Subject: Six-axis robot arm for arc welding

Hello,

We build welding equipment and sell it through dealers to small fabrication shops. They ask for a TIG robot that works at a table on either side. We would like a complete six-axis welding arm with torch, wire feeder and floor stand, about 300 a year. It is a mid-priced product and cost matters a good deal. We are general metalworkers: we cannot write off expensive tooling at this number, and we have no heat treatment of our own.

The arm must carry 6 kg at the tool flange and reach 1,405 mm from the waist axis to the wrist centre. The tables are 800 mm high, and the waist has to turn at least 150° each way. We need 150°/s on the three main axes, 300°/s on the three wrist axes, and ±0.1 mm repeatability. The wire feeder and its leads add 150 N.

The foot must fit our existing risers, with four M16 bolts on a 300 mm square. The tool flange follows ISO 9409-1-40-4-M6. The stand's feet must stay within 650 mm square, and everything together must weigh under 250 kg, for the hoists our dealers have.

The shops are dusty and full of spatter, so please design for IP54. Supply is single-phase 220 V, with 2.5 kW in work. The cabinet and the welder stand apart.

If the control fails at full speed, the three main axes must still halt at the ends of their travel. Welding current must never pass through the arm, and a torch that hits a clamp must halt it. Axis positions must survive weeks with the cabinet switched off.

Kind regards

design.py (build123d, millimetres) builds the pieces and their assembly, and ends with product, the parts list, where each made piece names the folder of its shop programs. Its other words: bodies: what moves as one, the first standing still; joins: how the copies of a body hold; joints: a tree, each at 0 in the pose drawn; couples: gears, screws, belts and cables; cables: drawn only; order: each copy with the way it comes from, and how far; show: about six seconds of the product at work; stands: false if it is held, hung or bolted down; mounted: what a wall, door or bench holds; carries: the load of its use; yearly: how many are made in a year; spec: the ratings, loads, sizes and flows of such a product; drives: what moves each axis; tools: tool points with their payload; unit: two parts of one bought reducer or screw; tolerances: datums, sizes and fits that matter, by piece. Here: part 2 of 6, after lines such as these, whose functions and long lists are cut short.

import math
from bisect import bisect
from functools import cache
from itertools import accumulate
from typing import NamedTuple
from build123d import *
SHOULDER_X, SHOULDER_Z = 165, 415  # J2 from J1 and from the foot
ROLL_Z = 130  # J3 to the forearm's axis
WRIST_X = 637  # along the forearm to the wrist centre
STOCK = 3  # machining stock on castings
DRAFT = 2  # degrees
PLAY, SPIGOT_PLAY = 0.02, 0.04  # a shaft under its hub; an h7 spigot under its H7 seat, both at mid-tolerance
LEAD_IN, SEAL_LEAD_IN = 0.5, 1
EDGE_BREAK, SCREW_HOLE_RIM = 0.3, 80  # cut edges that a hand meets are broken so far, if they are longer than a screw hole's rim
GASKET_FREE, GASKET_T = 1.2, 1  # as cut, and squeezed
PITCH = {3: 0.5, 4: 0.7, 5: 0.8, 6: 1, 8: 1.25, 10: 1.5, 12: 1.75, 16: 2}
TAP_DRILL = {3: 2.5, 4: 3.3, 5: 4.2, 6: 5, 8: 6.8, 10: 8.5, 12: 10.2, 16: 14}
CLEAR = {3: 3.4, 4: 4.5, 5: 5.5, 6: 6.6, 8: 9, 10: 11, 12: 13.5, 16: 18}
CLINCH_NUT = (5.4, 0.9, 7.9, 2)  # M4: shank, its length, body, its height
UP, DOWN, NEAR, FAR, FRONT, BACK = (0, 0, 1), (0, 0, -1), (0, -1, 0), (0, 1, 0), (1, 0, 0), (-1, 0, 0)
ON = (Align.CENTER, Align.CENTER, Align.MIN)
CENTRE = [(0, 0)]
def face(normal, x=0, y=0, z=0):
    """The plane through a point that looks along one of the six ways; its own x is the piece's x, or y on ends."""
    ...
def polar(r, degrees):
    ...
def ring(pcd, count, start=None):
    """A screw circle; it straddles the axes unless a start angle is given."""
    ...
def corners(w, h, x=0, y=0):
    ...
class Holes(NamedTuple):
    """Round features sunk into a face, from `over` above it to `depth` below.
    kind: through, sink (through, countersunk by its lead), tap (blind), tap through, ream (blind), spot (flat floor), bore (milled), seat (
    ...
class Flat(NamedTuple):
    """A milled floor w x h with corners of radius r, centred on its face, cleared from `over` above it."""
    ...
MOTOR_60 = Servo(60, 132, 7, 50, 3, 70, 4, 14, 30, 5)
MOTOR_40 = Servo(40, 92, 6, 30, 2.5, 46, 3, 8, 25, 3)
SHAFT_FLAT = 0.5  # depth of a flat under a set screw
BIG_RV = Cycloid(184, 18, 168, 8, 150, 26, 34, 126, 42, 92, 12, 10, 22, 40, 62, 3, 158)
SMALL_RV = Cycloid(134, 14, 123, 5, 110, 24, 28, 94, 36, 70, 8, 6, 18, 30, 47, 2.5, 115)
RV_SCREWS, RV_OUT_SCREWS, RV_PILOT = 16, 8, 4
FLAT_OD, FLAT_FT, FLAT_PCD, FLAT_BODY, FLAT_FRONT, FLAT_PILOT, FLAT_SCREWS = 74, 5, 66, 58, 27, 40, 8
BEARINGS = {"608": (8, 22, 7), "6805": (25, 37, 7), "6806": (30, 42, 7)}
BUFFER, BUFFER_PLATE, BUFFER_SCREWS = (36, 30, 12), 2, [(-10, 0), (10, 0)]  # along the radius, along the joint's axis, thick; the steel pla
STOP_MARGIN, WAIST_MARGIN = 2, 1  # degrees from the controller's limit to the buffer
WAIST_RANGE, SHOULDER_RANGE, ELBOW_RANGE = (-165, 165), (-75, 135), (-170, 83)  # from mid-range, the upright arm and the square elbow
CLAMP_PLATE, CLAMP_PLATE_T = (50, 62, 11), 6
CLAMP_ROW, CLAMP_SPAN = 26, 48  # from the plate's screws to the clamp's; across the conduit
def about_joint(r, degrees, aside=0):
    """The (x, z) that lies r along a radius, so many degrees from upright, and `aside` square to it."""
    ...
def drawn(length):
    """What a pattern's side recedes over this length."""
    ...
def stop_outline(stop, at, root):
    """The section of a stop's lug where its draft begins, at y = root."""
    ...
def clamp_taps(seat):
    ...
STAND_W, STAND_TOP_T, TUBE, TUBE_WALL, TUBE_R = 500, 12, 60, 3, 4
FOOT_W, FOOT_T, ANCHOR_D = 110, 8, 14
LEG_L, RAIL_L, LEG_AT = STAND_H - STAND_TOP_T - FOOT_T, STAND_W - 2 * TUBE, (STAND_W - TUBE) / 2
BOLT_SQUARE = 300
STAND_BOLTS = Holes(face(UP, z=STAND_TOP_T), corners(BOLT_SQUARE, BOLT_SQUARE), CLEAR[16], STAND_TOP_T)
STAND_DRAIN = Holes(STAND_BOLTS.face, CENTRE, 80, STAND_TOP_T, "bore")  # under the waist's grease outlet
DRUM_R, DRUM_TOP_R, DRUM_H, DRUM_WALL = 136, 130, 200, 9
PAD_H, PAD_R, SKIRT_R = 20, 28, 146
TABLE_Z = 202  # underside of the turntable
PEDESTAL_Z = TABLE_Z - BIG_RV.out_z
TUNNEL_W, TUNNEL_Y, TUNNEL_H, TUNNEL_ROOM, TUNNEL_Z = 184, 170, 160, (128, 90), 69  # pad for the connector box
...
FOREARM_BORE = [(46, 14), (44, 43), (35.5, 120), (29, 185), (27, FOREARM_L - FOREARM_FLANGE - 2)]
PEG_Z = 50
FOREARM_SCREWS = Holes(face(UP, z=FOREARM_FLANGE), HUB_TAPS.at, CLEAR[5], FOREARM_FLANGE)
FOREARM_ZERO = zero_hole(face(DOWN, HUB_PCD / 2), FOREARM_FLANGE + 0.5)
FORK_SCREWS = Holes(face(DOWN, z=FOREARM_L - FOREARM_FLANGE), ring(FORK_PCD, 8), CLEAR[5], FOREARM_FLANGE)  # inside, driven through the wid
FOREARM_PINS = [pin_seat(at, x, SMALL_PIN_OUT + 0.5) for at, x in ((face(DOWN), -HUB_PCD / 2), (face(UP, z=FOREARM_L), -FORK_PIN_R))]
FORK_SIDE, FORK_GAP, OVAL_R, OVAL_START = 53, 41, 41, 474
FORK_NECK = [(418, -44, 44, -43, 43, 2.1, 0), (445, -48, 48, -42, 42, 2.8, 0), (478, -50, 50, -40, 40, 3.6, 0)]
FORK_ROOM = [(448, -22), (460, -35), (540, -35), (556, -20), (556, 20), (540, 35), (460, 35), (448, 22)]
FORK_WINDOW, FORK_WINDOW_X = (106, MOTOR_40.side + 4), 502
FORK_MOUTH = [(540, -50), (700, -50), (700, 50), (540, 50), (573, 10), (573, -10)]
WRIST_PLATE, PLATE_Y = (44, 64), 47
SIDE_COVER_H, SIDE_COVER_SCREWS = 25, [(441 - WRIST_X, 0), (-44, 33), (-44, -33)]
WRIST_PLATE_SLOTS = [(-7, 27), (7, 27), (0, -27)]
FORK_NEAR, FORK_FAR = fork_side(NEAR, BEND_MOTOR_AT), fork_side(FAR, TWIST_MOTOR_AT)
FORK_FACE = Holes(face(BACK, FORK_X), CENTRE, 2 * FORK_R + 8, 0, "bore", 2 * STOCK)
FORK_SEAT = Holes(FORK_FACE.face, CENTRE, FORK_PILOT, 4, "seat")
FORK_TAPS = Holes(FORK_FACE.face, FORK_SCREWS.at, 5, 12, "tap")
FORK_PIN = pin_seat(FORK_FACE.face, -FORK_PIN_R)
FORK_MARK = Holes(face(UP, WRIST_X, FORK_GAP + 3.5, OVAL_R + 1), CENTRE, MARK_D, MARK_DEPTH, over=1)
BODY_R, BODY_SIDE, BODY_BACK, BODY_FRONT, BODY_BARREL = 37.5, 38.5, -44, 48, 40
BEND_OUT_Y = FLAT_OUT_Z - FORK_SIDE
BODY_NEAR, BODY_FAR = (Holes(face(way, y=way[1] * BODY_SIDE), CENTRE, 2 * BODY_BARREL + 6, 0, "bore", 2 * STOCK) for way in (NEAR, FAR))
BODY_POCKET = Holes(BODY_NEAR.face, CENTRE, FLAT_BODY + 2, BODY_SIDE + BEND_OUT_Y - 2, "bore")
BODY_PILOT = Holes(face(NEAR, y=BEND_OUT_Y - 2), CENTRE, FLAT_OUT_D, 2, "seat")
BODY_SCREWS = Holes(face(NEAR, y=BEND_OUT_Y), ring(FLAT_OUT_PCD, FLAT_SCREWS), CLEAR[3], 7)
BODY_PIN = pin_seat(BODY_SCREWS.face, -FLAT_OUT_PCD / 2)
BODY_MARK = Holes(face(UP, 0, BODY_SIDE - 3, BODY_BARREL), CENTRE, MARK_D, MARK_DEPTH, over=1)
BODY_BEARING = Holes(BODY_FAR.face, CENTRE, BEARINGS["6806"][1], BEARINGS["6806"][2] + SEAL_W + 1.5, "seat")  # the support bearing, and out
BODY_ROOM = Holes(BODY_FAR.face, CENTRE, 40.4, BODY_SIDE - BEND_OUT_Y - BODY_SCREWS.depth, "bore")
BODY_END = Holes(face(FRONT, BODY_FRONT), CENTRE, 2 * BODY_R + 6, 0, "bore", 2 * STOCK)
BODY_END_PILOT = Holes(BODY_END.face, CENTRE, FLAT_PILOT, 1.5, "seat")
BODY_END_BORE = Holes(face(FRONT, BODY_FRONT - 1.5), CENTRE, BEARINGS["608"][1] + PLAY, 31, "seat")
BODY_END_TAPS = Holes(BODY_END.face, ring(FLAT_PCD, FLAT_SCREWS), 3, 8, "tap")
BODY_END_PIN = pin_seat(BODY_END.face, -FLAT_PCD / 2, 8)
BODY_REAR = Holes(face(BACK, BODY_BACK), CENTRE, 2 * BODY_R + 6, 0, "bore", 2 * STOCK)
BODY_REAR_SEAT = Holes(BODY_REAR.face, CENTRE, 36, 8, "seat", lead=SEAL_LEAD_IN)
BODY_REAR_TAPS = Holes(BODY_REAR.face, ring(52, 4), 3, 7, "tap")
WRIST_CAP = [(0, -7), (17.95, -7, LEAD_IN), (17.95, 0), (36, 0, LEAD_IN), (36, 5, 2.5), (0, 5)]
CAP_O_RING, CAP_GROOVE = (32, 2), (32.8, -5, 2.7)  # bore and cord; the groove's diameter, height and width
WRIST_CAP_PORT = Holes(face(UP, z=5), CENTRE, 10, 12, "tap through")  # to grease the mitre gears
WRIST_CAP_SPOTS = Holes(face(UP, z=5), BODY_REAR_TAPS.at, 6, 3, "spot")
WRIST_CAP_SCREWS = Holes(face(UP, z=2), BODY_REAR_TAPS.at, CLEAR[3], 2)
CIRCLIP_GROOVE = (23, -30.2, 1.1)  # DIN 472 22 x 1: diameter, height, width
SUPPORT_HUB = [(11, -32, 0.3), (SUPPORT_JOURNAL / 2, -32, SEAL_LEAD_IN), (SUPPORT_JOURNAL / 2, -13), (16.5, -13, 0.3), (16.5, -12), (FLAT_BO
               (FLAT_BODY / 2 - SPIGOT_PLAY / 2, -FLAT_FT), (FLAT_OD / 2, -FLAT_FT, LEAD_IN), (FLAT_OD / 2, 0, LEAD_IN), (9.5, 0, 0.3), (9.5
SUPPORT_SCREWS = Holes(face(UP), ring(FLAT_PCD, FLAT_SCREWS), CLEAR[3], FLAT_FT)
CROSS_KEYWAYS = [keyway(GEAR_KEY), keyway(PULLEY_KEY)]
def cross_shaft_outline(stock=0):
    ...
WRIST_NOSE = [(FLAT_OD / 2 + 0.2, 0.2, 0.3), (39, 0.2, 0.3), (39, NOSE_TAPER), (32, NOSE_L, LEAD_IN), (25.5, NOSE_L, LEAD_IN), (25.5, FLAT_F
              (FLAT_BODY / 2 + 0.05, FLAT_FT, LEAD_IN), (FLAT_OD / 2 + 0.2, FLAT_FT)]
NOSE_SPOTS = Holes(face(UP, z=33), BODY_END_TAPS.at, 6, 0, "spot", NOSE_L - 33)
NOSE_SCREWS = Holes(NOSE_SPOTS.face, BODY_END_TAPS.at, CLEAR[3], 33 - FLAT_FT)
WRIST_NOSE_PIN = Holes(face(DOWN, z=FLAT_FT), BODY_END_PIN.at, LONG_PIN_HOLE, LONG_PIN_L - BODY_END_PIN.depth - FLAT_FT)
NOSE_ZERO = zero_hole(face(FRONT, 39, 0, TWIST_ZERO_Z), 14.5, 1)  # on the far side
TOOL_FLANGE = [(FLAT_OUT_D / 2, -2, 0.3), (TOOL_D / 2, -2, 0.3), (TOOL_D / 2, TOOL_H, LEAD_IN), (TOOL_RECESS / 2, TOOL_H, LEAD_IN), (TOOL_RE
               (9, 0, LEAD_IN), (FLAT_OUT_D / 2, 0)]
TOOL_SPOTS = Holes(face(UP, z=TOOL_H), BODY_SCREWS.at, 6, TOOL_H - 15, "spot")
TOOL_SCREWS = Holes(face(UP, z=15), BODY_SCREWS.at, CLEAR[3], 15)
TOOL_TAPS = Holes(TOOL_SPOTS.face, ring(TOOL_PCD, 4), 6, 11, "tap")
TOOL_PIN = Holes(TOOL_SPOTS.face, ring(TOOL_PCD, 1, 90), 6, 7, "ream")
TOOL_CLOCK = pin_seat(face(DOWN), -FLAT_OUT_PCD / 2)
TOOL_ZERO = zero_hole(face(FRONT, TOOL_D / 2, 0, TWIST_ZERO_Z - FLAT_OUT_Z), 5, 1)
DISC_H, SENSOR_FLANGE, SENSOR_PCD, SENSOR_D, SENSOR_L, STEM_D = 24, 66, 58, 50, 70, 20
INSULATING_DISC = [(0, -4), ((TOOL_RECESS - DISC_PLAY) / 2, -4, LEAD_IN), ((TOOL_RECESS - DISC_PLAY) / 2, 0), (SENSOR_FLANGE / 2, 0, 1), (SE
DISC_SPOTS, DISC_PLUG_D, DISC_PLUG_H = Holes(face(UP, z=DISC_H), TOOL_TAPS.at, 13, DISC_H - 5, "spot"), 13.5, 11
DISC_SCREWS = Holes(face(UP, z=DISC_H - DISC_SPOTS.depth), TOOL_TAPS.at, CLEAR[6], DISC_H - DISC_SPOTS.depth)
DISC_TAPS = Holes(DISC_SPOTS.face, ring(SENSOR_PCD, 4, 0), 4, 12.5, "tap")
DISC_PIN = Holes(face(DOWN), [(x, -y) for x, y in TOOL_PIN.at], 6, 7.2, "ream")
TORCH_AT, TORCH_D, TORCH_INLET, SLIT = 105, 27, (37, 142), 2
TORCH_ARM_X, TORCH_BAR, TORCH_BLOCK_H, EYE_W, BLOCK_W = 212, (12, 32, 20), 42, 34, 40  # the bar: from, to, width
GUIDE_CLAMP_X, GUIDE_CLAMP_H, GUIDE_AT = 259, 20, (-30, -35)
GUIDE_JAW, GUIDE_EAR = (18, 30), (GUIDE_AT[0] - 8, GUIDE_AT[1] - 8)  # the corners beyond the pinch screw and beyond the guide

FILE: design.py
STEM_SET = Holes(face(BACK, -EYE_W / 2, 0, sum(TORCH_BAR[:2]) / 2), CENTRE, 5, (EYE_W - STEM_D) / 2 + SHAFT_FLAT, "tap through")  # bears on the stem's flat, and clocks the arm
TORCH_BORE = Holes(face(UP, 0, TORCH_AT, TORCH_BLOCK_H), CENTRE, TORCH_D, TORCH_BLOCK_H, "seat")
GUIDE_TORCH_BORE = Holes(face(UP, z=GUIDE_CLAMP_H), CENTRE, TORCH_D, GUIDE_CLAMP_H, "seat")
GUIDE_BORE = Holes(GUIDE_TORCH_BORE.face, [GUIDE_AT], 6.1, GUIDE_CLAMP_H)
GUIDE_SET = Holes(face(BACK, GUIDE_EAR[0], GUIDE_AT[1], GUIDE_CLAMP_H / 2), CENTRE, 4, 5.5, "tap through")
GUIDE_D, GUIDE_WALL, GUIDE_X, GUIDE_RUN, GUIDE_R, GUIDE_ANGLE, GUIDE_TIP = 6, 2, 180, 140, 85, 45, 12
FEEDER_PLATE_T, INSULATOR_H, BRACKET_T, BRACKET_R = 5, 20, 4, 4
FEEDER_PLATE = [(-100, -8), (-42, -8), (-42, -60), (205, -60), (205, 44), (-100, 44)]
INSULATORS = corners(214, 36, 87, -27)
SUPPORT_BOLTS = [(x, 18) for x in (-88, -66, -44, -22)]
SUPPORT_W, SUPPORT_T, SUPPORT_FOOT, SUPPORT_TAIL, SUPPORT_ANGLE = 24, 5, (-104, -12), 84, 16
BRACKET_X, BRACKET_FRONT, BRACKET_WALL, BRACKET_H, BRACKET_ROOF = (-45, 209), -60, 10, 236, 110
BRACKET_Z = FEEDER_PAD_Z + FEEDER_PLATE_T + INSULATOR_H
FEEDER_AT = face(NEAR, 50, BRACKET_WALL, 330)
FEEDER_FRAME = [(-84, 44), (-86, -22), (-68, -46), (-66, -76), (70, -76), (72, -46), (90, -22), (88, 44)]
FEEDER_SCREWS, FEEDER_ROLLS, FEEDER_PINION, FEEDER_HOLE, WIRE_Z = [(-50, -56), (54, -56), (-73, -16), (77, -16)], [(-37, -20), (37, -20)], (0, -34), 82, 30


# ---------------------------------------------------------------- lofted bodies
def cross_section(x, y0, y1, z0, z1, n, mid, slope, side):
    """The outline across X at x: y0 to y1 wide at height mid, z0 to z1 high. n: 2 an ellipse, 3 full, 6 nearly square; (above, below) if they differ. Both halves lean in from mid by slope, the draft."""
    y, half, edges = (y0 + y1) / 2, (y1 - y0) / 2, []
    for high, power in zip((z1 - mid, z0 - mid), n if isinstance(n, tuple) else (n, n)):
        if abs(high) < 1e-6:
            edges.append(Edge.make_line((x, y1, mid), (x, y0, mid)))
            continue
        lean = min(slope * abs(high), 0.6 * half)
        turns = [k * math.pi / 400 for k in range(401)]
        rise = [abs(math.sin(t)) ** (2 / power) if 0 < k < 400 else 0 for k, t in enumerate(turns)]
        fine = [Vector(x, y + (half - lean * r) * math.copysign(abs(math.cos(t)) ** (2 / power), math.cos(t)), mid + high * r) for t, r in zip(turns, rise)]
        run = [0, *accumulate((b - a).length for a, b in zip(fine, fine[1:]))]
        spots = [(bisect(run, s := run[-1] * k / 12) - 1, s) for k in range(1, 12)]
        points = [fine[0], *(fine[i] + (fine[i + 1] - fine[i]) * ((s - run[i]) / (run[i + 1] - run[i])) for i, s in spots), fine[-1]]
        ways = [Vector(0, -lean, way * high).normalized() * (run[-1] / 12) for way in (1, -1)]
        edges.append(Edge.make_spline(points, ways, parameters=list(range(13)), scale=False))
    return Wire([edges[side < 0], Edge.make_line((x, y0, mid), (x, y1, mid))] if side else edges)


def rounded(s, depth, how):
    """Rows that close the end s over depth: a "dome", a barrel about "y" or "z" (which narrows at its tip, for draft), or "flat" with an edge of that radius."""
    x, y0, y1, z0, z1, n, mid = s
    y, out = (y0 + y1) / 2, []
    for f in (0.12, 0.2, 0.3, 0.4, 0.5, 0.6, 0.7, 0.8, 0.87, 0.93, 0.97, 0.99, 1):
        fy, fz = {"dome": (f, f), "y": (1, f), "z": (f, 1 - (1 - f) ** 4 * 1.3), "flat": (1, 1)}[how]
        edge = abs(depth) * (1 - f) * (how == "flat")
        out.append((x + depth * (1 - math.sqrt(1 - f * f)), y + (y0 - y) * fy + edge, y + (y1 - y) * fy - edge, mid + (z0 - mid) * fz + edge, mid + (z1 - mid) * fz - edge, n, mid))
    return out


def even(rows):
    """Rows at even steps, on curves that pass through the given ones and never overshoot them: a loft through uneven sections bulges."""
    flat = [(*r[:5], *(r[5] if isinstance(r[5], tuple) else (r[5], r[5])), r[6]) for r in rows]
    steps = [math.hypot(b[0] - a[0], max(abs(v - u) for u, v in zip(a[1:5], b[1:5]))) for a, b in zip(flat, flat[1:])]
    rates = [[(v - u) / h for u, v in zip(a, b)] for a, b, h in zip(flat, flat[1:], steps)]
    slopes = [rates[0], *([2 * p * q / (p + q) if p * q > 0 else 0 for p, q in zip(a, b)] for a, b in zip(rates, rates[1:])), rates[-1]]
    out, count = [], min(max(round(sum(steps) / 15), 20), 40)
    for i in range(count):
        s, k = i * sum(steps) / (count - 1), 0
        while k < len(steps) - 1 and s > steps[k]:
            s, k = s - steps[k], k + 1
        t, h = s / steps[k], steps[k]
        r = [(1 + 2 * t) * (1 - t) ** 2 * a + t * (1 - t) ** 2 * h * p + t * t * (3 - 2 * t) * b + t * t * (t - 1) * h * q for a, b, p, q in zip(flat[k], flat[k + 1], slopes[k], slopes[k + 1])]
        out.append((*r[:5], (r[5], r[6]), r[7]))
    return out


def laid(rows, wall, start, end, past):
    rows = [(*r[:5], r[5] if len(r) > 5 else 2.5, r[6] if len(r) > 6 else (r[3] + r[4]) / 2) for r in rows]
    if wall:
        slope = lambda k, i: (rows[min(k + 1, len(rows) - 1)][i] - rows[max(k - 1, 0)][i]) / (rows[min(k + 1, len(rows) - 1)][0] - rows[max(k - 1, 0)][0])
        rows = [(r[0], *(r[i] + wall * math.hypot(1, slope(k, i)) * (1 if i % 2 else -1) for i in range(1, 5)), *r[5:]) for k, r in enumerate(rows)]
    for way, how in ((1, start), (-1, end)):
        first, rest = (rows[0], rows[1:]) if way > 0 else (rows[-1], rows[-2::-1])
        first = (first[0] + way * (wall if how else -past * bool(wall)), *first[1:])
        rows = ((rounded(first, way * max(how[0] - wall, 1), how[1]) if how else [first]) + rest)[::way]
    return even(rows)


def body(rows, wall=0.0, start=None, end=None, side=0, past=1.0, draft=1.5, at=Plane.XY):
    """A smooth solid along X through rows (x, y0, y1, z0, z1, n, mid); n and mid may be left off; mid = z0 (a flat bottom) is for solid bodies with square or dome ends only.
    start, end: (depth, "dome", "y", "z" or "flat") closes that end inside the first or last x, round or with an edge radius, and the next row lies further in than depth; None cuts it square and leaves it open.
    With wall: the room inside, which runs past an open end. side: 1 or -1 gives only what lies above or below mid; a room then reaches 1 past it, so that a half shell is the one less the other. at: where X, Y and Z lie."""
    rows = [(*r[:6], r[6] - side * bool(wall)) for r in laid(rows, wall, start, end, past)]
    near = [(rows[max(k - 1, 0)], rows[min(k + 1, len(rows) - 1)]) for k in range(len(rows))]
    steep = [min(math.hypot(1, max(abs(b[1] - a[1]), abs(b[2] - a[2])) / (b[0] - a[0])), 4) for a, b in near]
    return Solid.make_loft([at * cross_section(*r, math.tan(math.radians(draft)) * s, side) for r, s in zip(rows, steep)])


# ---------------------------------------------------------------- features, used inside a BuildPart
def chamfered(outline):
    """The points of a turned outline with its chamfers cut."""
    points = []
    for before, p, after in zip(outline[-1:] + outline[:-1], outline, outline[1:] + outline[:1]):
        if len(p) == 2:
            points.append(p)
        else:
            points += [tuple(p[i] + (q[i] - p[i]) * p[2] / math.dist(p[:2], q[:2]) for i in (0, 1)) for q in (before, after)]
    return points


def turn(outline, at=Plane.XY, mode=Mode.ADD):
    """Revolves an outline of (radius, height) about the normal of a face."""
    with BuildSketch(at * Plane.XZ.location) as half:
        Polygon(*chamfered(outline), align=None)
    return revolve(half.sketch, Axis(at.origin, at.z_dir), mode=mode)


def cutter_depths(holes):
    """The drill's diameter, the depth of its full diameter, and the depth of the tap or reamer after it."""
    if holes.kind in ("through", "sink"):
        return holes.d, holes.depth + 1, None
    if holes.kind == "ream":
        return holes.d - (0.2 if holes.d > 5 else 0.1), holes.depth + 1.5, holes.depth
    depth = holes.depth + (2 * PITCH[holes.d] + 0.5 if holes.kind == "tap through" else 0)
    return TAP_DRILL[holes.d], depth + 2 * PITCH[holes.d], depth


def hole_outline(holes):
    r, top = holes.d / 2, [(0, holes.over), (holes.d / 2, holes.over)]
    if holes.kind in ("seat", "ream", "sink") and holes.lead:
        top = [(0, 0), (r + holes.lead, 0), (r, -holes.lead)]
    if holes.kind in ("spot", "bore", "seat"):
        return top + [(r, -holes.depth), (0, -holes.depth)]
    drill, deep, finished = cutter_depths(holes)
    step = [(r, -finished), (drill / 2, -finished)] if finished else []
    return top + step + [(drill / 2, -deep), (0, -deep - drill / 2 * math.tan(math.radians(20)))]


def machine(*features):
    """Cuts Holes and Flats."""
    for f in features:
        if isinstance(f, Flat):
            with BuildSketch(f.face) as floor:
                RectangleRounded(f.w, f.h, f.r)
            extrude(floor.sketch, f.over, mode=Mode.SUBTRACT)
        elif f.kind == "slot":
            prism(lobe(f.at[0], f.d / 2, f.at[1], f.d / 2), f.face.offset(-f.depth), f.depth + f.over, Mode.SUBTRACT)
        else:
            with BuildPart() as cutter:
                turn(hole_outline(f))
            with Locations(*places(f)):
                add(cutter.part, mode=Mode.SUBTRACT)


def places(holes, lift=0):
    return [holes.face.location * Pos(*p, lift) for p in holes.at]


def polygon(points, radius=0):
    with BuildSketch() as outline:
        Polygon(*(points if sum(a[0] * b[1] - a[1] * b[0] for a, b in zip(points, points[1:] + points[:1])) > 0 else points[::-1]), align=None)
        if radius:
            fillet(outline.vertices(), radius)
    return outline.sketch


def pad(w, h, r, x=0, y=0):
    return polygon(corners(w, h, x, y), r)


def lobe(a, ra, b, rb):
    """Two round ends joined by their tangents."""
    way = math.degrees(math.atan2(b[1] - a[1], b[0] - a[0]))
    side = math.degrees(math.acos((ra - rb) / math.dist(a, b)))
    on_a, on_b = (lambda t: Vector(a) + polar(ra, way + t)), (lambda t: Vector(b) + polar(rb, way + t))
    with BuildSketch() as outline:
        with BuildLine():
            ThreePointArc(on_a(side), on_a(180), on_a(-side))
            Line(on_a(-side), on_b(-side))
            ThreePointArc(on_b(-side), on_b(0), on_b(side))
            Line(on_b(side), on_a(side))
        make_face()
    return outline.sketch


def disc(r, x=0, y=0):
    with BuildSketch() as outline:
        with Locations((x, y)):
            Circle(r)
    return outline.sketch


def sector(r0, r1, a0, a1):
    with BuildSketch() as outline:
        with BuildLine():
            inner, outer = (CenterArc((0, 0), r, a0, a1 - a0) for r in (r0, r1))
            for end in (0, 1):
                Line(inner @ end, outer @ end)
        make_face()
    return outline.sketch


def stop_lug(stop, at, root, far, x=0, z=0):
    """A stop's lug, drawn from y = root out to its tip, and to y = far."""
    drafted(polygon([(x + u, z + w) for u, w in stop_outline(stop, at, root)], drawn(root - stop.tip) + 1.5), stop.tip, far, root)


def drafted(outline, near, far, mid=0, draft=DRAFT, mode=Mode.ADD):
    """An outline of (x, z) on the parting plane y = mid, drawn out to y = near and y = far with draft."""
    parting = (face(NEAR, y=mid) * outline).face()
    sides = [Solid.extrude_taper(parting if way[1] * parting.normal_at().Y > 0 else -parting, Vector(way) * abs(to - mid), draft) for way, to in ((NEAR, near), (FAR, far)) if to != mid]
    add(sides[0].fuse(*sides[1:]) if sides[1:] else sides[0], mode=mode)


def prism(outline, at, height, mode=Mode.ADD):
    return extrude(at * outline, height, dir=at.z_dir, mode=mode)


def break_edges(plate):
    """On both faces of a flat plate, screw holes aside."""
    chamfer([e for side in plate.faces().filter_by(Plane.XY) for w in side.wires() if w.length > SCREW_HOLE_RIM for e in w.edges()], EDGE_BREAK)


def post(d, z0, z1, at=CENTRE, mode=Mode.ADD):
    with Locations(*[(*p, z0) for p in at]):
        Cylinder(d / 2, z1 - z0, align=ON, mode=mode)


def strip(line, t, r, at, start, end):
    """Sheet t thick, bent with inner radius r along a middle line on a face, from start to end along its normal."""
    with BuildSketch(at.offset(start)) as section:
        with BuildLine():
            FilletPolyline(*line, radius=r + t / 2)
        trace(line_width=t)
    extrude(section.sketch, end - start, dir=at.z_dir)


UPRIGHT = Plane((0, 0, 0), x_dir=UP, z_dir=FAR)  # for rows that run along z, with the parting across y


# ---------------------------------------------------------------- stand
def stand_top_outline():
    with BuildSketch() as outline:
        add(pad(STAND_W, STAND_W, TUBE_R))
        for holes in (STAND_BOLTS, STAND_DRAIN):
            with Locations(*holes.at):
                Circle(holes.d / 2, mode=Mode.SUBTRACT)
    return outline.sketch


def make_stand_top():
    with BuildPart() as top:
        break_edges(prism(stand_top_outline(), Plane.XY, STAND_TOP_T))
    return top.part


def stand_tube(length):
    with BuildPart() as tube:
        with BuildSketch():
            RectangleRounded(TUBE, TUBE, TUBE_R)
            RectangleRounded(TUBE - 2 * TUBE_WALL, TUBE - 2 * TUBE_WALL, TUBE_R - TUBE_WALL, mode=Mode.SUBTRACT)
        extrude(amount=length)
    return tube.part


def make_stand_leg():
    return stand_tube(LEG_L)


def make_stand_rail():
    return stand_tube(RAIL_L)


@cache
def stand_foot_outline():
    """The leg stands at the origin; a tongue takes the floor anchor, and the middle hole vents the leg."""
    with BuildSketch() as outline:
        add(pad(FOOT_W, TUBE + 16, 8, (FOOT_W - TUBE - 16) / 2))
        with Locations((0, 0), (FOOT_W - TUBE / 2 - 26, 0)):
            Circle(ANCHOR_D / 2, mode=Mode.SUBTRACT)
    return outline.sketch


def make_stand_foot():
    with BuildPart() as foot:
        prism(stand_foot_outline(), Plane.XY, FOOT_T)
    return foot.part


# ---------------------------------------------------------------- base
# The links of A356 are heat treated to T6 before machining. Pattern fillets at the castings' inside corners are left out
@cache
def base_skin():
    reach = BOLT_SQUARE / math.sqrt(2)
    with BuildPart() as skin:
        with BuildSketch(Plane.XY.offset(-STOCK)) as sole:
            Circle(SKIRT_R)
            with PolarLocations(0, 4, 45):
                add(lobe((100, 0), 52, (reach, 0), PAD_R))
            fillet([v for v in sole.vertices() if abs(math.hypot(v.X, v.Y) - SKIRT_R) < 0.01 and abs(v.Y) > 1], 30)
        extrude(amount=PAD_H + STOCK + 2, taper=3)
        turn([(0, 5), (DRUM_R + 6, 5), (DRUM_R + 5, PAD_H + 3), (DRUM_R, PAD_H + 10), (DRUM_TOP_R, DRUM_H + STOCK), (0, DRUM_H + STOCK)])
        with BuildPart(mode=Mode.PRIVATE) as rib:  # rises from each foot to the drum
            with BuildSketch(Plane.XY.offset(PAD_H)):
                add(lobe((110, 0), 42, (reach - 48, 0), 30))
            with BuildSketch(Plane.XY.offset(PAD_H + 26)):
                add(lobe((100, 0), 26, (120, 0), 20))
            loft()
        with PolarLocations(0, 4, 45):
            add(rib.part)
        with Locations(*[(*at, PAD_H) for at in BASE_LIFT_SPOTS.at]):
            Cone(LIFT_BOSS_D / 2 + 1, LIFT_BOSS_D / 2, BASE_LIFT_SPOTS.face.origin.Z + 2 - PAD_H, align=ON)
        with BuildSketch(Plane.XY.offset(-STOCK)) as tunnel:
            with Locations((0, TUNNEL_Y + 8 - 50)):
                Rectangle(TUNNEL_W + 10, 100)
            chamfer(tunnel.vertices().group_by(Axis.Y)[-1], TUNNEL_BEVEL)
        extrude(amount=TUNNEL_H + STOCK + 2, taper=DRAFT)
    return skin.part


HARNESS_WALL = [(DRUM_R - DRUM_WALL, 13), (DRUM_TOP_R - DRUM_WALL - 1, DRUM_H + 10)]
PEDESTAL_WALL = [(78, 13), (73, PEDESTAL_Z + RV_PILOT + STOCK)]


@cache
def base_rooms():
    """The harness room round the pedestal with its tunnel to the connector box, and the pedestal's hollow."""
    with BuildPart() as harness:
        top = PEDESTAL_WALL[1][1]
        turn([(*PEDESTAL_WALL[0], 5), (*HARNESS_WALL[0], 5), HARNESS_WALL[1], (0, DRUM_H + 10), (0, top), PEDESTAL_WALL[1]])
        prism(pad(*TUNNEL_ROOM, 10), face(FAR, 0, 90, TUNNEL_Z), 100)
        prism(pad(RIB_W, 30, 4, RIB_X, RIB_Y - 15), Plane.XY, RIB_TOP, Mode.SUBTRACT)
        prism(sector(70, LEDGE_R, *LEDGE_SPAN), face(UP, z=TRAY_Z - LEDGE_H), LEDGE_H, Mode.SUBTRACT)
    with BuildPart() as pedestal:
        turn([(0, -10), (67, -10), (62, BASE_SPOTS.face.origin.Z - 2, 4), (30, BASE_SPOTS.face.origin.Z - 2), (28, top), (0, top)])
    return harness.part, pedestal.part


def make_base():
    with BuildPart() as base:
        add(base_skin())
        add(base_rooms(), mode=Mode.SUBTRACT)
        machine(BASE_SOLE, BASE_RIM, BASE_PEDESTAL, BASE_PILOT, BASE_SPOTS, BASE_SCREWS, BASE_DOWEL, BASE_FEET_SPOTS, BASE_FEET, BASE_BOX_FACE, BASE_BOX_TAPS)
        machine(BASE_LIFT_SPOTS, BASE_LIFT_TAPS, BASE_ZERO, BASE_EARTH, *BASE_CLIP_TAPS, BASE_TRAY_TAPS, BASE_STOP_POCKET, BASE_STOP_RELIEFS, BASE_STOP_TAPS)
        prism(disc(DRUM_R) - disc(V_RING_R), face(UP, z=V_RING_Z), DRUM_H - V_RING_Z, Mode.SUBTRACT)
    return base.part


def stop_block_outline(root=STOP_ROOT):
    """Seen from the rear, about the middle of its sole."""
    (length, _, foot), (width, height) = STOP_FOOT, STOP_UPRIGHT
    half = [(length / 2, 0), (length / 2, foot), (width / 2, foot), (width / 2, height)]
    with BuildSketch() as outline:
        add(polygon(half + [(-x, z) for x, z in half[::-1]]))
        fillet(outline.vertices().filter_by(lambda v: abs(v.X) < width and v.Y < height - 1), root)
        fillet(outline.vertices().filter_by(lambda v: abs(v.X) > length / 2 - 1 or v.Y > height - 1), 1)
    return outline.sketch


def make_stop_block():
    with BuildPart() as block:
        prism(stop_block_outline(), face(NEAR, y=STOP_FOOT[1] / 2), STOP_FOOT[1])
        machine(STOP_SPOTS, STOP_SCREWS, STOP_TAPS)
    return block.part


def make_cable_tray():
    t, (run, fall) = TRAY_T, polar(TRAY_RAMP, TRAY_SLOPE)
    with BuildPart() as tray:
        prism(sector(*TRAY_R, *TRAY_SPAN), Plane.XY, t)
        for angle, way in zip(TRAY_SPAN, (-1, 1)):
            strip([(0, t / 2), (way * TRAY_KNEE, t / 2), (way * (TRAY_KNEE + run), t / 2 - fall)], t, t, Plane.YZ.rotated((0, 0, angle)), *TRAY_R)
        machine(TRAY_SCREWS)
    return tray.part


BOX_NUTS = Holes(face(UP, z=BOX_D), [p for at in SOCKET_AT for p in corners(*SOCKET_SCREWS, *at)], CLINCH_NUT[0], BOX_T)
BOX_STUD = face(FAR, 0, BOX_T - BOX_H / 2, BOX_STUD_DEPTH)
HATCH_NUTS = Holes(face(FRONT, BOX_W / 2, 0, BOX_D / 2), HATCH_SCREWS, CLINCH_NUT[0], BOX_T)


def make_connector_box():
    """Its four corners are welded shut after folding; their beads are left out"""
    x, y, z, bend = (BOX_W - BOX_T) / 2, (BOX_H - BOX_T) / 2, BOX_D - BOX_T / 2, BOX_R + BOX_T
    wide, ear = BOX_H / 2 - BOX_T - 0.3, BOX_W / 2 + BOX_EAR + 2
    with BuildPart() as box:
        strip([(-x, z - 10), (-x, z), (x, z), (x, z - 10)], BOX_T, BOX_R, Plane.XZ, bend - BOX_H / 2, BOX_H / 2 - bend)
        strip([(-y, z - 10), (-y, z), (y, z), (y, z - 10)], BOX_T, BOX_R, Plane.YZ, bend - BOX_W / 2, BOX_W / 2 - bend)
        for s in (1, -1):
            strip([(s * x, BOX_D - bend - 1), (s * x, BOX_T / 2), (s * ear, BOX_T / 2)], BOX_T, BOX_R, Plane.XZ, -wide, wide)
            with Locations((0, s * y, 0)):
                Box(BOX_W - 2 * BOX_T, BOX_T, BOX_D - bend - 1, align=ON)
        post(CLEAR[5], 0, BOX_T, BASE_BOX_TAPS.at, Mode.SUBTRACT)
        for at in SOCKET_AT:
            prism(pad(*SOCKET_CUT, 2, *at), BOX_NUTS.face, -BOX_T, Mode.SUBTRACT)
        prism(pad(*HATCH_OPENING, 3), HATCH_NUTS.face, -BOX_T, Mode.SUBTRACT)
        machine(BOX_NUTS, HATCH_NUTS)
    return box.part


def hatch_outline(gasket=False):
    with BuildSketch() as outline:
        add(pad(*HATCH, 6))
        with Locations(*HATCH_SCREWS):
            Circle(CLEAR[4] / 2, mode=Mode.SUBTRACT)
        if gasket:
            add(pad(*HATCH_OPENING, 3), mode=Mode.SUBTRACT)
        else:
            with Locations(*corners(*CARD_HOLES)):
                Circle(CLEAR[3] / 2, mode=Mode.SUBTRACT)
    return outline.sketch


def make_battery_hatch():
    with BuildPart() as hatch:
        prism(hatch_outline(), Plane.XY, BOX_T)
    return hatch.part


def make_hatch_gasket():
    with BuildPart() as gasket:
        prism(hatch_outline(gasket=True), Plane.XY, GASKET_FREE)
    return gasket.part


def box_gasket_outline():
    with BuildSketch() as outline:
        add(pad(BOX_W + 2 * BOX_EAR + 4, BOX_H + 4, 4))
        add(pad(BOX_W - 8, BOX_H - 12, 10), mode=Mode.SUBTRACT)
        with Locations(*BASE_BOX_TAPS.at):
            Circle(CLEAR[5] / 2, mode=Mode.SUBTRACT)
    return outline.sketch


def make_box_gasket():
    with BuildPart() as gasket:
        prism(box_gasket_outline(), Plane.XY, GASKET_FREE)
    return gasket.part


def make_battery_card():
    with BuildPart() as card:
        prism(pad(*CARD, 2), Plane.XY, CARD_T)
        post(3.2, 0, CARD_T, corners(*CARD_HOLES), Mode.SUBTRACT)
        post(2.6, 0, CARD_T, CELL_PEGS, Mode.SUBTRACT)
    return card.part


# ---------------------------------------------------------------- turntable
def stop_dog():
    flank, dead = STOP_UPRIGHT[0] / 2 + BUFFER[2], 180 - WAIST_RANGE[1] - WAIST_MARGIN
    with BuildPart(mode=Mode.PRIVATE) as dog:
        drafted(polygon(DOG, 5), -DOG_W / 2, DOG_W / 2)
        for s in (1, -1):  # the room of the stop and its buffer as the dog meets them, run out at 45 degrees
            room = polygon([(-s * flank, DOG_FLANK_Z - 50), (-s * flank, DOG_FLANK_Z), (s * flank, DOG_FLANK_Z + 2 * flank), (s * flank, DOG_FLANK_Z - 50)])
            prism(room, Plane.YZ.rotated((0, 0, s * dead)).offset(110), 80, Mode.SUBTRACT)
    return dog.part

@cache
def turntable_skin():
    with BuildPart() as skin:
        add(body(TABLE_ROWS, at=UPRIGHT))
        turn([(0, TABLE_Z - 4.5), (120, TABLE_Z - 4.5), (RIM_R, TABLE_Z - 2, 2), (RIM_R, RIM_TOP, 4), (112, RIM_TOP + 9), (0, RIM_TOP + 9)])
        drafted(disc(BARREL_R + 1, SHOULDER_X, SHOULDER_Z), SHOULDER_Y - STOCK, SHOULDER_MOTOR_Y + STOCK, draft=1.5)
        drafted(pad(150, 26, 4, 4, MOTOR_SEAT_Z + STOCK - 13), -69, 66, draft=1.5)
        with Locations((MOTOR_WELL - 100, CHEEK_Y[1], MOTOR_SEAT_Z + STOCK)):
            Box(100, 200, 160, align=Align.MIN, mode=Mode.SUBTRACT)
        drafted(polygon(CHEEK, 5), CHEEK_Y[0], CHEEK_Y[1], CHEEK_Y[1], 6)
        add(stop_dog())
        web = [(SHOULDER_X + x, SHOULDER_Z + z) for x, z in (about_joint(r, SHOULDER_STOP.at[0]) for r in (BARREL_R - 12, SHOULDER_STOP.r - 4))]
        drafted(lobe(web[0], 42, web[1], 25), SHOULDER_Y + 1, 28)
        for at, root, far in zip(SHOULDER_STOP.at, (0, CHEEK_Y[1] - 1), (30, CHEEK_Y[1] - 1)):
            stop_lug(SHOULDER_STOP, at, root, far, SHOULDER_X, SHOULDER_Z)
        drafted(pad(64, 34, 10, MAST_AT[0], MAST_AT[2]), 0, MAST_AT[1] + STOCK)
        drafted(pad(30, CLAMP_PLATE[1] + 6, 6, REAR_PAD[0] - STOCK + 14, REAR_PAD[2]), -40, 32)
        drafted(disc(13, CLIP_SPOT.face.origin.X, CLIP_SPOT.face.origin.Z), SHOULDER_Y - STOCK, -50, -50, 3)
    return skin.part


@cache
def turntable_rooms():
    """The grease rooms of the waist and of the shoulder."""
    bore, neck = BIG_RV.body / 2 - STOCK, BIG_RV.sleeve / 2 + 6
    with BuildPart() as waist:
        add(body(TABLE_ROOM, at=UPRIGHT, draft=0))
        turn([(0, TABLE_Z - 10), (bore, TABLE_Z - 10), (bore, 240), (neck, 240), (neck, MOTOR_SEAT_Z + 10), (0, MOTOR_SEAT_Z + 10)])
    with BuildPart() as shoulder:
        turn([(0, 10), (bore, 10), (bore, -30), (neck, -30), (neck, -BIG_RV.motor_z - 10), (0, -BIG_RV.motor_z - 10)], SHOULDER_FACE.face)
        turn([(0, -27), (89, -27, 8), (89, 23 - BIG_RV.motor_z, 6), (0, 23 - BIG_RV.motor_z)], face(NEAR, SHOULDER_X + 3, SHOULDER_Y, SHOULDER_Z))
    return waist.part, shoulder.part


def make_turntable():
    with BuildPart() as table:
        add(turntable_skin())
        add(turntable_rooms(), mode=Mode.SUBTRACT)
        machine(TABLE_SOLE, DOG_SOLE, TABLE_HARNESS, HARNESS_MOUTH, TABLE_MOTOR_FACE, LEVEL_FLAT, *WAIST_SEAT.values())
        machine(SHOULDER_FACE, SHOULDER_MOTOR_FACE, *SHOULDER_SEAT.values(), SHOULDER_PLUGS, *SHOULDER_BUFFERS, TABLE_ZERO, DOG_ZERO)
        machine(MAST_FACE, MAST_TAPS, REAR_FACE, clamp_taps(REAR_CLAMP), WAIST_PLUGS, TABLE_EARTH, CLIP_SPOT, CLIP_TAP)
    return table.part


@cache
def mast_outline():
    with BuildSketch() as outline:
        add(polygon(MAST, 6))
        with Locations(*MAST_TAPS.at):
            Circle(CLEAR[8] / 2, mode=Mode.SUBTRACT)
    return outline.sketch


def make_conduit_mast():
    with BuildPart() as mast:
        prism(mast_outline(), Plane.XY, MAST_T)
        machine(MAST_BLOCK_TAPS)
    return mast.part


def make_conduit_block():
    with BuildPart() as block:
        prism(pad(*BLOCK[:2], 3), Plane.XY, BLOCK[2])
        machine(BLOCK_SCREWS, BLOCK_BORE, BLOCK_TAP)
    return block.part


CLAMP_PLATE_TAPS = Holes(face(UP, CLAMP_ROW, 0, CLAMP_PLATE_T), clamp_taps(None).at, 5, CLAMP_PLATE_T, "tap through")


@cache
def clamp_plate_outline():
    with BuildSketch() as outline:
        add(pad(*CLAMP_PLATE, CLAMP_PLATE[0] / 2 - 10))
        with Locations(*CLAMP_PLATE_TAPS.at):
            Circle(CLEAR[5] / 2, mode=Mode.SUBTRACT)
    return outline.sketch


def make_clamp_plate():
    with BuildPart() as plate:
        prism(clamp_plate_outline(), Plane.XY, CLAMP_PLATE_T)
        machine(CLAMP_PLATE_TAPS)
    return plate.part


# ---------------------------------------------------------------- lower arm
def stop_rib(stop, limits, y):
    """Its section at y. It runs round the side of the joint that the lugs never reach, and its ends meet the buffers flat just past both limits."""
    half, gap = BUFFER[0] / 2 + drawn(stop.reach - y), BUFFER[2] - drawn(stop.tip - y)
    ends = [(at + limit + side * (stop.half + STOP_MARGIN), side * gap) for at, limit, side in zip(stop.at, limits, (-1, 1))]
    middle = (ends[0][0] + ends[1][0]) / 2 + 180
    with BuildSketch() as outline:
        with BuildLine():
            inner, outer = (ThreePointArc(about_joint(r, *ends[0]), about_joint(math.hypot(r, gap), middle), about_joint(r, *ends[1])) for r in (stop.r - half, stop.r + half))
            for end in (0, 1):
                Line(inner @ end, outer @ end)
        make_face()
        fillet(outline.vertices(), 2.5 + drawn(stop.reach - y))
    return outline.sketch


@cache
def lower_arm_skin():
    with BuildPart() as skin:
        add(body(ARM_ROWS, at=UPRIGHT, **ARM_ENDS))
        for joint, r in ((ARM_SHOULDER, 75), (ARM_ELBOW, 59)):
            at = joint["boss"].face.origin
            drafted(disc(r + 2, 0, at.Z), ARM_MID, at.Y + STOCK, ARM_MID)
        for x, y, z in ARM_PADS:
            drafted(pad(ARM_PAD[0] + 6, ARM_PAD[1] + 6, ARM_PAD[1] / 2 + 2.5, x, z), y - 2, -185, -185, 8)
        for stop, limits, z in ARM_RIBS:
            loft([face(NEAR, 0, y, z) * stop_rib(stop, limits, y) for y in (ARM_MID, stop.reach)], ruled=True)
    return skin.part


@cache
def lower_arm_room():
    """The cable way through the arm, with the recess at each end."""
    rows = [r for r in laid(ARM_ROWS[1:-1], ARM_WALL, None, None, 0) if ARM_HOLLOW[0] + 10 < r[0] < ARM_HOLLOW[1] - 10]
    with BuildPart() as room:
        add(body([(ARM_HOLLOW[0], *rows[0][1:]), *rows[::3], (ARM_HOLLOW[1], *rows[-1][1:])], at=UPRIGHT, draft=0))
        for a, ra, b, rb, floor in (SHOULDER_RECESS, ELBOW_RECESS):
            drafted(lobe(a, ra, b, rb), -215, floor - 2, floor - 2, -DRAFT)
    return room.part


def make_lower_arm():
    with BuildPart() as arm:
        add(lower_arm_skin())
        add(lower_arm_room(), mode=Mode.SUBTRACT)
        machine(*ARM_SHOULDER.values(), *ARM_ELBOW.values(), *ARM_CLAMP_FACES, *map(clamp_taps, ARM_CLAMPS), *ARM_PAD_FACES, *ARM_PAD_TAPS, *ARM_ZEROS)
    return arm.part


@cache
def cap_outline(d, screws):
    with BuildSketch() as outline:
        Circle(d / 2)
        with Locations(*screws):
            Circle(CLEAR[4] / 2, mode=Mode.SUBTRACT)
    return outline.sketch


def make_shoulder_cap():
    with BuildPart() as cap:
        prism(cap_outline(SHOULDER_CAP_D, tuple(ARM_SHOULDER["cap"].at)), Plane.XY, CAP_T)
    return cap.part


def make_elbow_cap():
    with BuildPart() as cap:
        prism(cap_outline(ELBOW_CAP_D, tuple(ARM_ELBOW["cap"].at)), Plane.XY, CAP_T)
    return cap.part


# ---------------------------------------------------------------- elbow
ROLL_AXIS = face(FRONT, z=ROLL_Z)


@cache
def elbow_skin():
    with BuildPart() as skin:
        prism(lobe((0, 0), EAR_R + 4, (EAR_END, 0), EAR_R), ROLL_AXIS.offset(ROLL_BARREL[0][1]), EAR_T + 16)
        split(bisect_by=Plane((REAR_X + EAR_T, EAR_END + EAR_R, 0), z_dir=(*polar(1, DRAFT), 0)), keep=Keep.BOTTOM)
        turn(ROLL_BARREL, ROLL_AXIS)
        for s in (1, -1):  # the rear face's stock, with draft both ways
            split(bisect_by=Plane((ROLL_BARREL[0][1] + 1, 0, 0), z_dir=(*polar(1, s * 1.5), 0)))
        add(body(NECK_ROWS, at=UPRIGHT))
        drafted(disc(ELBOW_R + 1), ELBOW_Y - STOCK, ELBOW_MOTOR_Y + STOCK, draft=1.5)
        drafted(pad(*REAR_WEB), *REAR_WEB_Y, draft=1.5)
        drafted(pad(78, 34, 5, FEEDER_PAD.face.origin.X, FEEDER_PAD_Z + STOCK - 17), -42, 42)
        drafted(lobe(about_joint(ELBOW_R - 12, ELBOW_STOP.at[0]), 24, about_joint(ELBOW_STOP.r - 6, ELBOW_STOP.at[0]), 18), ELBOW_Y - 1, 18)
        stop_lug(ELBOW_STOP, ELBOW_STOP.at[0], 0, 20)
        drafted(lobe((0, 18 - ELBOW_ZERO_R), 14, (0, -ELBOW_ZERO_R), 10), ELBOW_Y - STOCK, 8)
        x, y, z = ACCESSORY_SPOT.face.origin
        drafted(disc(11, x, z), y - 2, -54, -54, 5)
        for seat in ELBOW_CLAMPS:
            x, y, z = seat.origin
            drafted(pad(26, CLAMP_PLATE[1] + 6, 10, x, z), min(y - STOCK, -20), max(y + STOCK, 20))
    return skin.part


@cache
def elbow_rooms():
    """The elbow's grease room, and the dry room round the roll shaft."""
    bore, neck = SMALL_RV.body / 2 - STOCK, SMALL_RV.sleeve / 2 + 5
    with BuildPart() as grease:
        turn([(0, 10), (bore, 10), (bore, -24), (63, -24, 5), (63, 19 - SMALL_RV.motor_z, 3), (neck, 19 - SMALL_RV.motor_z), (neck, -SMALL_RV.motor_z - 10), (0, -SMALL_RV.motor_z - 10)], ELBOW_FACE.face)
    with BuildPart() as dry:
        add(body(NECK_ROOM, at=UPRIGHT, draft=0))
        prism(disc(ELBOW_R - 2), face(NEAR, y=60), 120, Mode.SUBTRACT)
        prism(disc(STOP_BOSS_R, *about_joint(ELBOW_STOP.r, ELBOW_STOP.at[0])), face(NEAR, y=ELBOW_Y + STOP_BOSS_H), STOP_BOSS_H, Mode.SUBTRACT)
        turn(ROLL_ROOM, ROLL_AXIS)
    return grease.part, dry.part


def make_elbow_housing():
    with BuildPart() as elbow:
        add(elbow_skin())
        add(elbow_rooms(), mode=Mode.SUBTRACT)
        machine(ELBOW_FACE, ELBOW_MOTOR_FACE, *ELBOW_SEAT.values(), ELBOW_PLUGS, ELBOW_EARTH, *ELBOW_BUFFERS, *ELBOW_CLAMP_FACES, *map(clamp_taps, ELBOW_CLAMPS))
        machine(ELBOW_REAR, EAR_EDGE, ROLL_WINDOW, ROLL_BEARING, ROLL_PLATE_TAPS, REAR_COVER_TAPS, NOSE_FACE, NOSE_BORE, NOSE_TAPS, FEEDER_PAD, FEEDER_PAD_TAPS)
        machine(NOSE_PIN, ELBOW_ZERO, ACCESSORY_SPOT, ACCESSORY_TAP)
    return elbow.part


class Cover(NamedTuple):
    """A cast belt cover, with its rim on z = 0: the centres of its round ends, their radius, its height, its screws and their seats."""

    ends: tuple
    r: float
    h: float
    screws: tuple
    seat: float


REAR_COVER = Cover((0, EAR_END), COVER_R, REAR_COVER_H, tuple(REAR_COVER_SCREWS), 26)
SIDE_COVER = Cover((OVAL_START - WRIST_X, 0), OVAL_R, SIDE_COVER_H, tuple(SIDE_COVER_SCREWS), 16)
COVER_BOSS = 6.5
SLEEVE_SPOT = Holes(face(UP, z=REAR_COVER_H), CENTRE, 2 * SLEEVE_FLANGE_R + 4, 0, "spot", 2)
SLEEVE_HOLE = Holes(SLEEVE_SPOT.face, CENTRE, SLEEVE_D, COVER_WALL + 1)
SLEEVE_TAPS = Holes(SLEEVE_SPOT.face, SLEEVE_SCREWS.at, 3, COVER_WALL, "tap through")


def oval(cover, inset=0):
    return lobe((cover.ends[0], 0), cover.r - inset, (cover.ends[1], 0), cover.r - inset)


def cover_features(cover):
    seat = face(UP, z=cover.seat)
    return (Flat(face(DOWN, sum(cover.ends) / 2), cover.ends[1] - cover.ends[0] + 2 * cover.r + 10, 2 * cover.r + 10, cover.r, STOCK),
            Holes(seat, list(cover.screws), 8, 0, "spot", cover.h - cover.seat + 1), Holes(seat, list(cover.screws), CLEAR[4], cover.seat))


@cache
def cover_opening(cover):
    """The inside of the rim, which swells round each screw."""
    with BuildSketch() as outline:
        add(oval(cover, COVER_WALL))
        with Locations(*cover.screws):
            Circle(COVER_BOSS, mode=Mode.SUBTRACT)
        fillet([v for v in outline.vertices() if any(abs(math.dist((v.X, v.Y), p) - COVER_BOSS) < 0.01 and abs(v.Y - p[1]) > 0.01 for p in cover.screws)], 7)
    return outline.sketch


@cache
def cover_skin(cover):
    with BuildPart() as skin:
        extrude(Plane.XY.offset(-2) * oval(cover, -0.1), cover.h + 2, taper=DRAFT)
        fillet(skin.faces().sort_by(Axis.Z)[-1].edges(), 10)
        if cover == REAR_COVER:  # pad for the cable sleeve
            with Locations((0, 0, cover.h)):
                Cone(SLEEVE_FLANGE_R + 1.5, SLEEVE_FLANGE_R + 1, 1.5, align=ON)
    return skin.part


@cache
def cover_room(cover):
    with BuildPart() as room:
        extrude(Plane.XY.offset(-2) * cover_opening(cover), cover.h + 2 - COVER_WALL)
        draft(room.faces().filter_by(Plane.XY, reverse=True), Plane.XY.offset(-2), DRAFT)
        fillet(room.faces().sort_by(Axis.Z)[-1].edges(), 5)
    return room.part


def make_rear_cover():
    with BuildPart() as cover:
        add(cover_skin(REAR_COVER))
        add(cover_room(REAR_COVER), mode=Mode.SUBTRACT)
        machine(*cover_features(REAR_COVER), SLEEVE_SPOT, SLEEVE_HOLE, SLEEVE_TAPS)
    return cover.part


def make_side_cover():
    with BuildPart() as cover:
        add(cover_skin(SIDE_COVER))
        add(cover_room(SIDE_COVER), mode=Mode.SUBTRACT)
        machine(*cover_features(SIDE_COVER))
    return cover.part


@cache
def gasket_outline(cover):
    with BuildSketch() as outline:
        add(oval(cover))
        add(cover_opening(cover), mode=Mode.SUBTRACT)
        with Locations(*cover.screws):
            Circle(CLEAR[4] / 2, mode=Mode.SUBTRACT)
    return outline.sketch


def make_rear_gasket():
    with BuildPart() as gasket:
        prism(gasket_outline(REAR_COVER), Plane.XY, GASKET_FREE)
    return gasket.part


def make_side_gasket():
    with BuildPart() as gasket:
        prism(gasket_outline(SIDE_COVER), Plane.XY, GASKET_FREE)
    return gasket.part


def motor_plate_taps(motor):
    return Holes(face(UP, z=MOTOR_PLATE_T), ring(motor.pcd, 4), motor.screw, MOTOR_PLATE_T, "tap through")


def motor_plate_outline(size, motor, slots):
    """The slots let the motor slide to tension its belt."""
    with BuildSketch() as outline:
        RectangleRounded(*size, 13)
        Circle(motor.pilot / 2 + 0.15, mode=Mode.SUBTRACT)
        with Locations(*slots):
            SlotCenterToCenter(SLOT_L, CLEAR[4], mode=Mode.SUBTRACT)
    return outline.sketch


def make_roll_motor_plate():
    with BuildPart() as plate:
        prism(motor_plate_outline(ROLL_PLATE, MOTOR_60, ROLL_PLATE_TAPS.at), Plane.XY, MOTOR_PLATE_T)
        machine(motor_plate_taps(MOTOR_60))
    return plate.part


def make_wrist_motor_plate():
    with BuildPart() as plate:
        prism(motor_plate_outline(WRIST_PLATE, MOTOR_40, WRIST_PLATE_SLOTS), Plane.XY, MOTOR_PLATE_T)
        machine(motor_plate_taps(MOTOR_40))
    return plate.part


def shaft_flat(d, z0, z1, angle=0):
    """A flat for a set screw on a shaft along z, at this angle from +x."""
    with Locations(Rot(0, 0, angle) * Pos(d / 2 - SHAFT_FLAT, 0, z0)):
        Box(d, d, z1 - z0, align=(Align.MIN, Align.CENTER, Align.MIN), mode=Mode.SUBTRACT)


ROLL_FLAT, ROLL_FLATS_AT = (ROLL_IN_X - 26, ROLL_SHAFT_L), (0, 90)  # its wall is too thin for a key


def make_roll_shaft():
    with BuildPart() as shaft:
        turn(roll_shaft_outline())
        machine(ROLL_SHAFT_SCREWS)
        for angle in ROLL_FLATS_AT:
            shaft_flat(BEARINGS["6805"][0], *ROLL_FLAT, angle)
    return shaft.part


def make_nose_ring():
    with BuildPart() as nose:
        turn(NOSE_RING)
        machine(RING_SPOTS, RING_SCREWS, RING_PIN, RING_ZERO)
    return nose.part


def make_forearm_hub():
    with BuildPart() as hub:
        turn(FOREARM_HUB)
        machine(HUB_SCREWS, HUB_TAPS, HUB_ZERO, *HUB_PINS)
    return hub.part


def make_cable_sleeve():
    with BuildPart() as sleeve:
        turn(CABLE_SLEEVE)
        machine(SLEEVE_SCREWS)
    return sleeve.part


# ---------------------------------------------------------------- forearm and wrist
FOREARM_ENDS = [[(0, -10), (80, -10), (80, FOREARM_FLANGE), (HUB_R, FOREARM_FLANGE), (HUB_R, 1), (HUB_R - 1, 0), (HUB_PILOT / 2 + LEAD_IN, 0), (HUB_PILOT / 2, LEAD_IN), (HUB_PILOT / 2, 4), (0, 4)],
                [(0, FOREARM_L + 10), (0, FOREARM_L + 3), (FORK_PILOT / 2 - LEAD_IN, FOREARM_L + 3), (FORK_PILOT / 2 - SPIGOT_PLAY / 2, FOREARM_L + 3 - LEAD_IN), (FORK_PILOT / 2 - SPIGOT_PLAY / 2, FOREARM_L),
                 (FORK_R - LEAD_IN, FOREARM_L), (FORK_R, FOREARM_L - LEAD_IN), (FORK_R, FOREARM_L - 14), (80, FOREARM_L - 14), (80, FOREARM_L + 10)],
                [(0, FOREARM_L + 3), (FORK_BORE / 2 + 1, FOREARM_L + 3), (FORK_BORE / 2, FOREARM_L + 2), (FORK_BORE / 2, FOREARM_L - 14), (0, FOREARM_L - 14)]]  # what the lathe takes
FOREARM_BACKS = [[(53.2, FOREARM_FLANGE), (80, FOREARM_FLANGE), (80, FOREARM_FLANGE + 4), (53.2, FOREARM_FLANGE + 4)],
                 [(0, FOREARM_L - FOREARM_FLANGE - 4), (26.5, FOREARM_L - FOREARM_FLANGE - 4), (26.5, FOREARM_L - FOREARM_FLANGE), (0, FOREARM_L - FOREARM_FLANGE)]]  # seats of the screws


@cache
def forearm_skin():
    with BuildPart() as skin:
        with BuildSketch(Plane.XZ):
            with BuildLine():
                Polyline(FOREARM_CURVE[0], (54, FOREARM_FLANGE + 2), (HUB_R + 2, FOREARM_FLANGE + 1), (HUB_R + 2, -2), (0, -7), (0, FOREARM_L + 7), (FORK_R + 2, FOREARM_L + 3.5), FOREARM_CURVE[-1])
                Spline(FOREARM_CURVE)
            make_face()
        revolve(axis=Axis.Z)
        for way, to in ((NEAR, 74), (FAR, 57)):  # two pegs, for tying on leads
            turn([(0, 40), (6, 40), (3.5, to, 1), (0, to)], face(way, z=PEG_Z))
    return skin.part


@cache
def forearm_room():
    (wide, _), (_, flange), neck = FOREARM_BORE[0], FOREARM_BORE[-1], FORK_BORE / 2 - 2
    with BuildPart() as room:
        with BuildSketch(Plane.XZ):
            with BuildLine():
                Polyline(FOREARM_BORE[0], (wide, -10), (0, -10), (0, FOREARM_L + 12), (neck, FOREARM_L + 12), (neck, flange), FOREARM_BORE[-1])
                Spline(FOREARM_BORE)
            make_face()
        revolve(axis=Axis.Z)
    return room.part


def make_forearm():
    with BuildPart() as forearm:
        add(forearm_skin())
        add(forearm_room(), mode=Mode.SUBTRACT)
        for cut in FOREARM_ENDS + FOREARM_BACKS:
            turn(cut, mode=Mode.SUBTRACT)
        machine(FOREARM_SCREWS, FORK_SCREWS, FOREARM_ZERO, *FOREARM_PINS)
    return forearm.part


@cache
def fork_skin():
    with BuildPart() as skin:
        drafted(lobe((OVAL_START, 0), OVAL_R + 2.5, (WRIST_X, 0), OVAL_R + 2.5), -FORK_SIDE - 2, FORK_SIDE + 2)
        add(body([(x, z0, z1, y0, y1, n, mid) for x, y0, y1, z0, z1, n, mid in FORK_NECK], at=Plane((0, 0, 0), x_dir=FRONT, z_dir=FAR)))
        turn([(0, FORK_X - STOCK - 1), (FORK_R - 0.5, FORK_X - STOCK + 1), (FORK_R + 4.5, FORK_X + 16), (FORK_R - 1, FORK_X + 30), (0, FORK_X + 30)], face(FRONT))
    return skin.part


@cache
def fork_rooms():
    """The motor room with its windows and the way from the forearm, and the mouth with both bores."""
    with BuildPart() as motors:
        prism(polygon(FORK_ROOM, 8), face(NEAR, y=38), 76)
        prism(pad(*FORK_WINDOW, 4, FORK_WINDOW_X), face(NEAR, y=65), 130)
        turn([(0, FORK_X - 12), (FORK_BORE / 2, FORK_X - 12), (FORK_BORE / 2, FORK_X + 14), (28, FORK_X + 22), (31, 455), (0, 455)], face(FRONT))
    with BuildPart() as mouth:
        prism(polygon(FORK_MOUTH, 3), face(NEAR, y=FORK_GAP), 2 * FORK_GAP)
        prism(disc(FLAT_BODY / 2 - STOCK, WRIST_X), face(NEAR, y=65), 130)
    return motors.part, mouth.part

def make_wrist_fork():
    with BuildPart() as fork:
        add(fork_skin())
        add(fork_rooms(), mode=Mode.SUBTRACT)
        machine(FORK_FACE, FORK_SEAT, FORK_TAPS, FORK_PIN, FORK_MARK, *FORK_NEAR.values(), *FORK_FAR.values())
    return fork.part


@cache
def wrist_body_skin():
    with BuildPart() as skin:
        turn([(0, BODY_BACK - STOCK - 2), (BODY_R - 1, BODY_BACK - STOCK + 1), (BODY_R, BODY_FRONT + STOCK - 1), (0, BODY_FRONT + STOCK + 2)], face(FRONT))
        turn([(0, -BODY_SIDE - 5), (BODY_BARREL - 0.5, -BODY_SIDE - 2), (BODY_BARREL + 1, 0), (BODY_BARREL - 0.5, BODY_SIDE + 2), (0, BODY_SIDE + 5)], face(FAR).rotated((0, 20, 0)))
    return skin.part


@cache
def wrist_body_room():
    with BuildPart() as room:
        turn([(0, -50), (26, -50), (26, BEND_OUT_Y - 5), (11, BEND_OUT_Y - 5), (11, -13.5), (17.5, -13.5), (17.5, 50), (0, 50)], face(FAR))
        turn([(0, -BODY_FRONT - 12), (8.5, -BODY_FRONT - 12), (8.5, 0), (12, 0), (15, 12 - BODY_BACK), (0, 12 - BODY_BACK)], face(BACK))
    return room.part


def make_wrist_body():
    with BuildPart() as wrist:
        add(wrist_body_skin())
        add(wrist_body_room(), mode=Mode.SUBTRACT)
        machine(BODY_NEAR, BODY_POCKET, BODY_PILOT, BODY_SCREWS, BODY_PIN, BODY_FAR, BODY_BEARING, BODY_ROOM, BODY_MARK)
        machine(BODY_END, BODY_END_PILOT, BODY_END_BORE, BODY_END_TAPS, BODY_END_PIN, BODY_REAR, BODY_REAR_SEAT, BODY_REAR_TAPS)
    return wrist.part


def make_wrist_cap():
    with BuildPart() as cap:
        turn(WRIST_CAP)
        prism(disc(BODY_REAR_SEAT.d / 2) - disc(CAP_GROOVE[0] / 2), face(UP, z=CAP_GROOVE[1]), CAP_GROOVE[2], Mode.SUBTRACT)
        machine(WRIST_CAP_SPOTS, WRIST_CAP_SCREWS, WRIST_CAP_PORT)
    return cap.part


def make_support_hub():
    with BuildPart() as hub:
        turn(SUPPORT_HUB)
        post(CIRCLIP_GROOVE[0], CIRCLIP_GROOVE[1], sum(CIRCLIP_GROOVE[1:]), mode=Mode.SUBTRACT)
        machine(SUPPORT_SCREWS)
    return hub.part


def make_cross_shaft():
    with BuildPart() as shaft:
        turn(cross_shaft_outline())
        machine(*CROSS_KEYWAYS)
    return shaft.part


def make_wrist_nose():
    with BuildPart() as nose:
        turn(WRIST_NOSE)
        machine(NOSE_SPOTS, NOSE_SCREWS, WRIST_NOSE_PIN, NOSE_ZERO)
    return nose.part


def make_tool_flange():
    with BuildPart() as flange:
        turn(TOOL_FLANGE)
        machine(TOOL_SPOTS, TOOL_SCREWS, TOOL_TAPS, TOOL_PIN, TOOL_CLOCK, TOOL_ZERO)
    return flange.part


# ---------------------------------------------------------------- torch mount and feeder mount
def make_insulating_disc():
    with BuildPart() as insulator:
        turn(INSULATING_DISC)
        machine(DISC_SPOTS, DISC_SCREWS, DISC_TAPS, DISC_PIN)
    return insulator.part


def slit(y0, y1, height):
    with Locations((0, (y0 + y1) / 2, 0)):
        Box(SLIT, abs(y1 - y0), height, align=ON, mode=Mode.SUBTRACT)
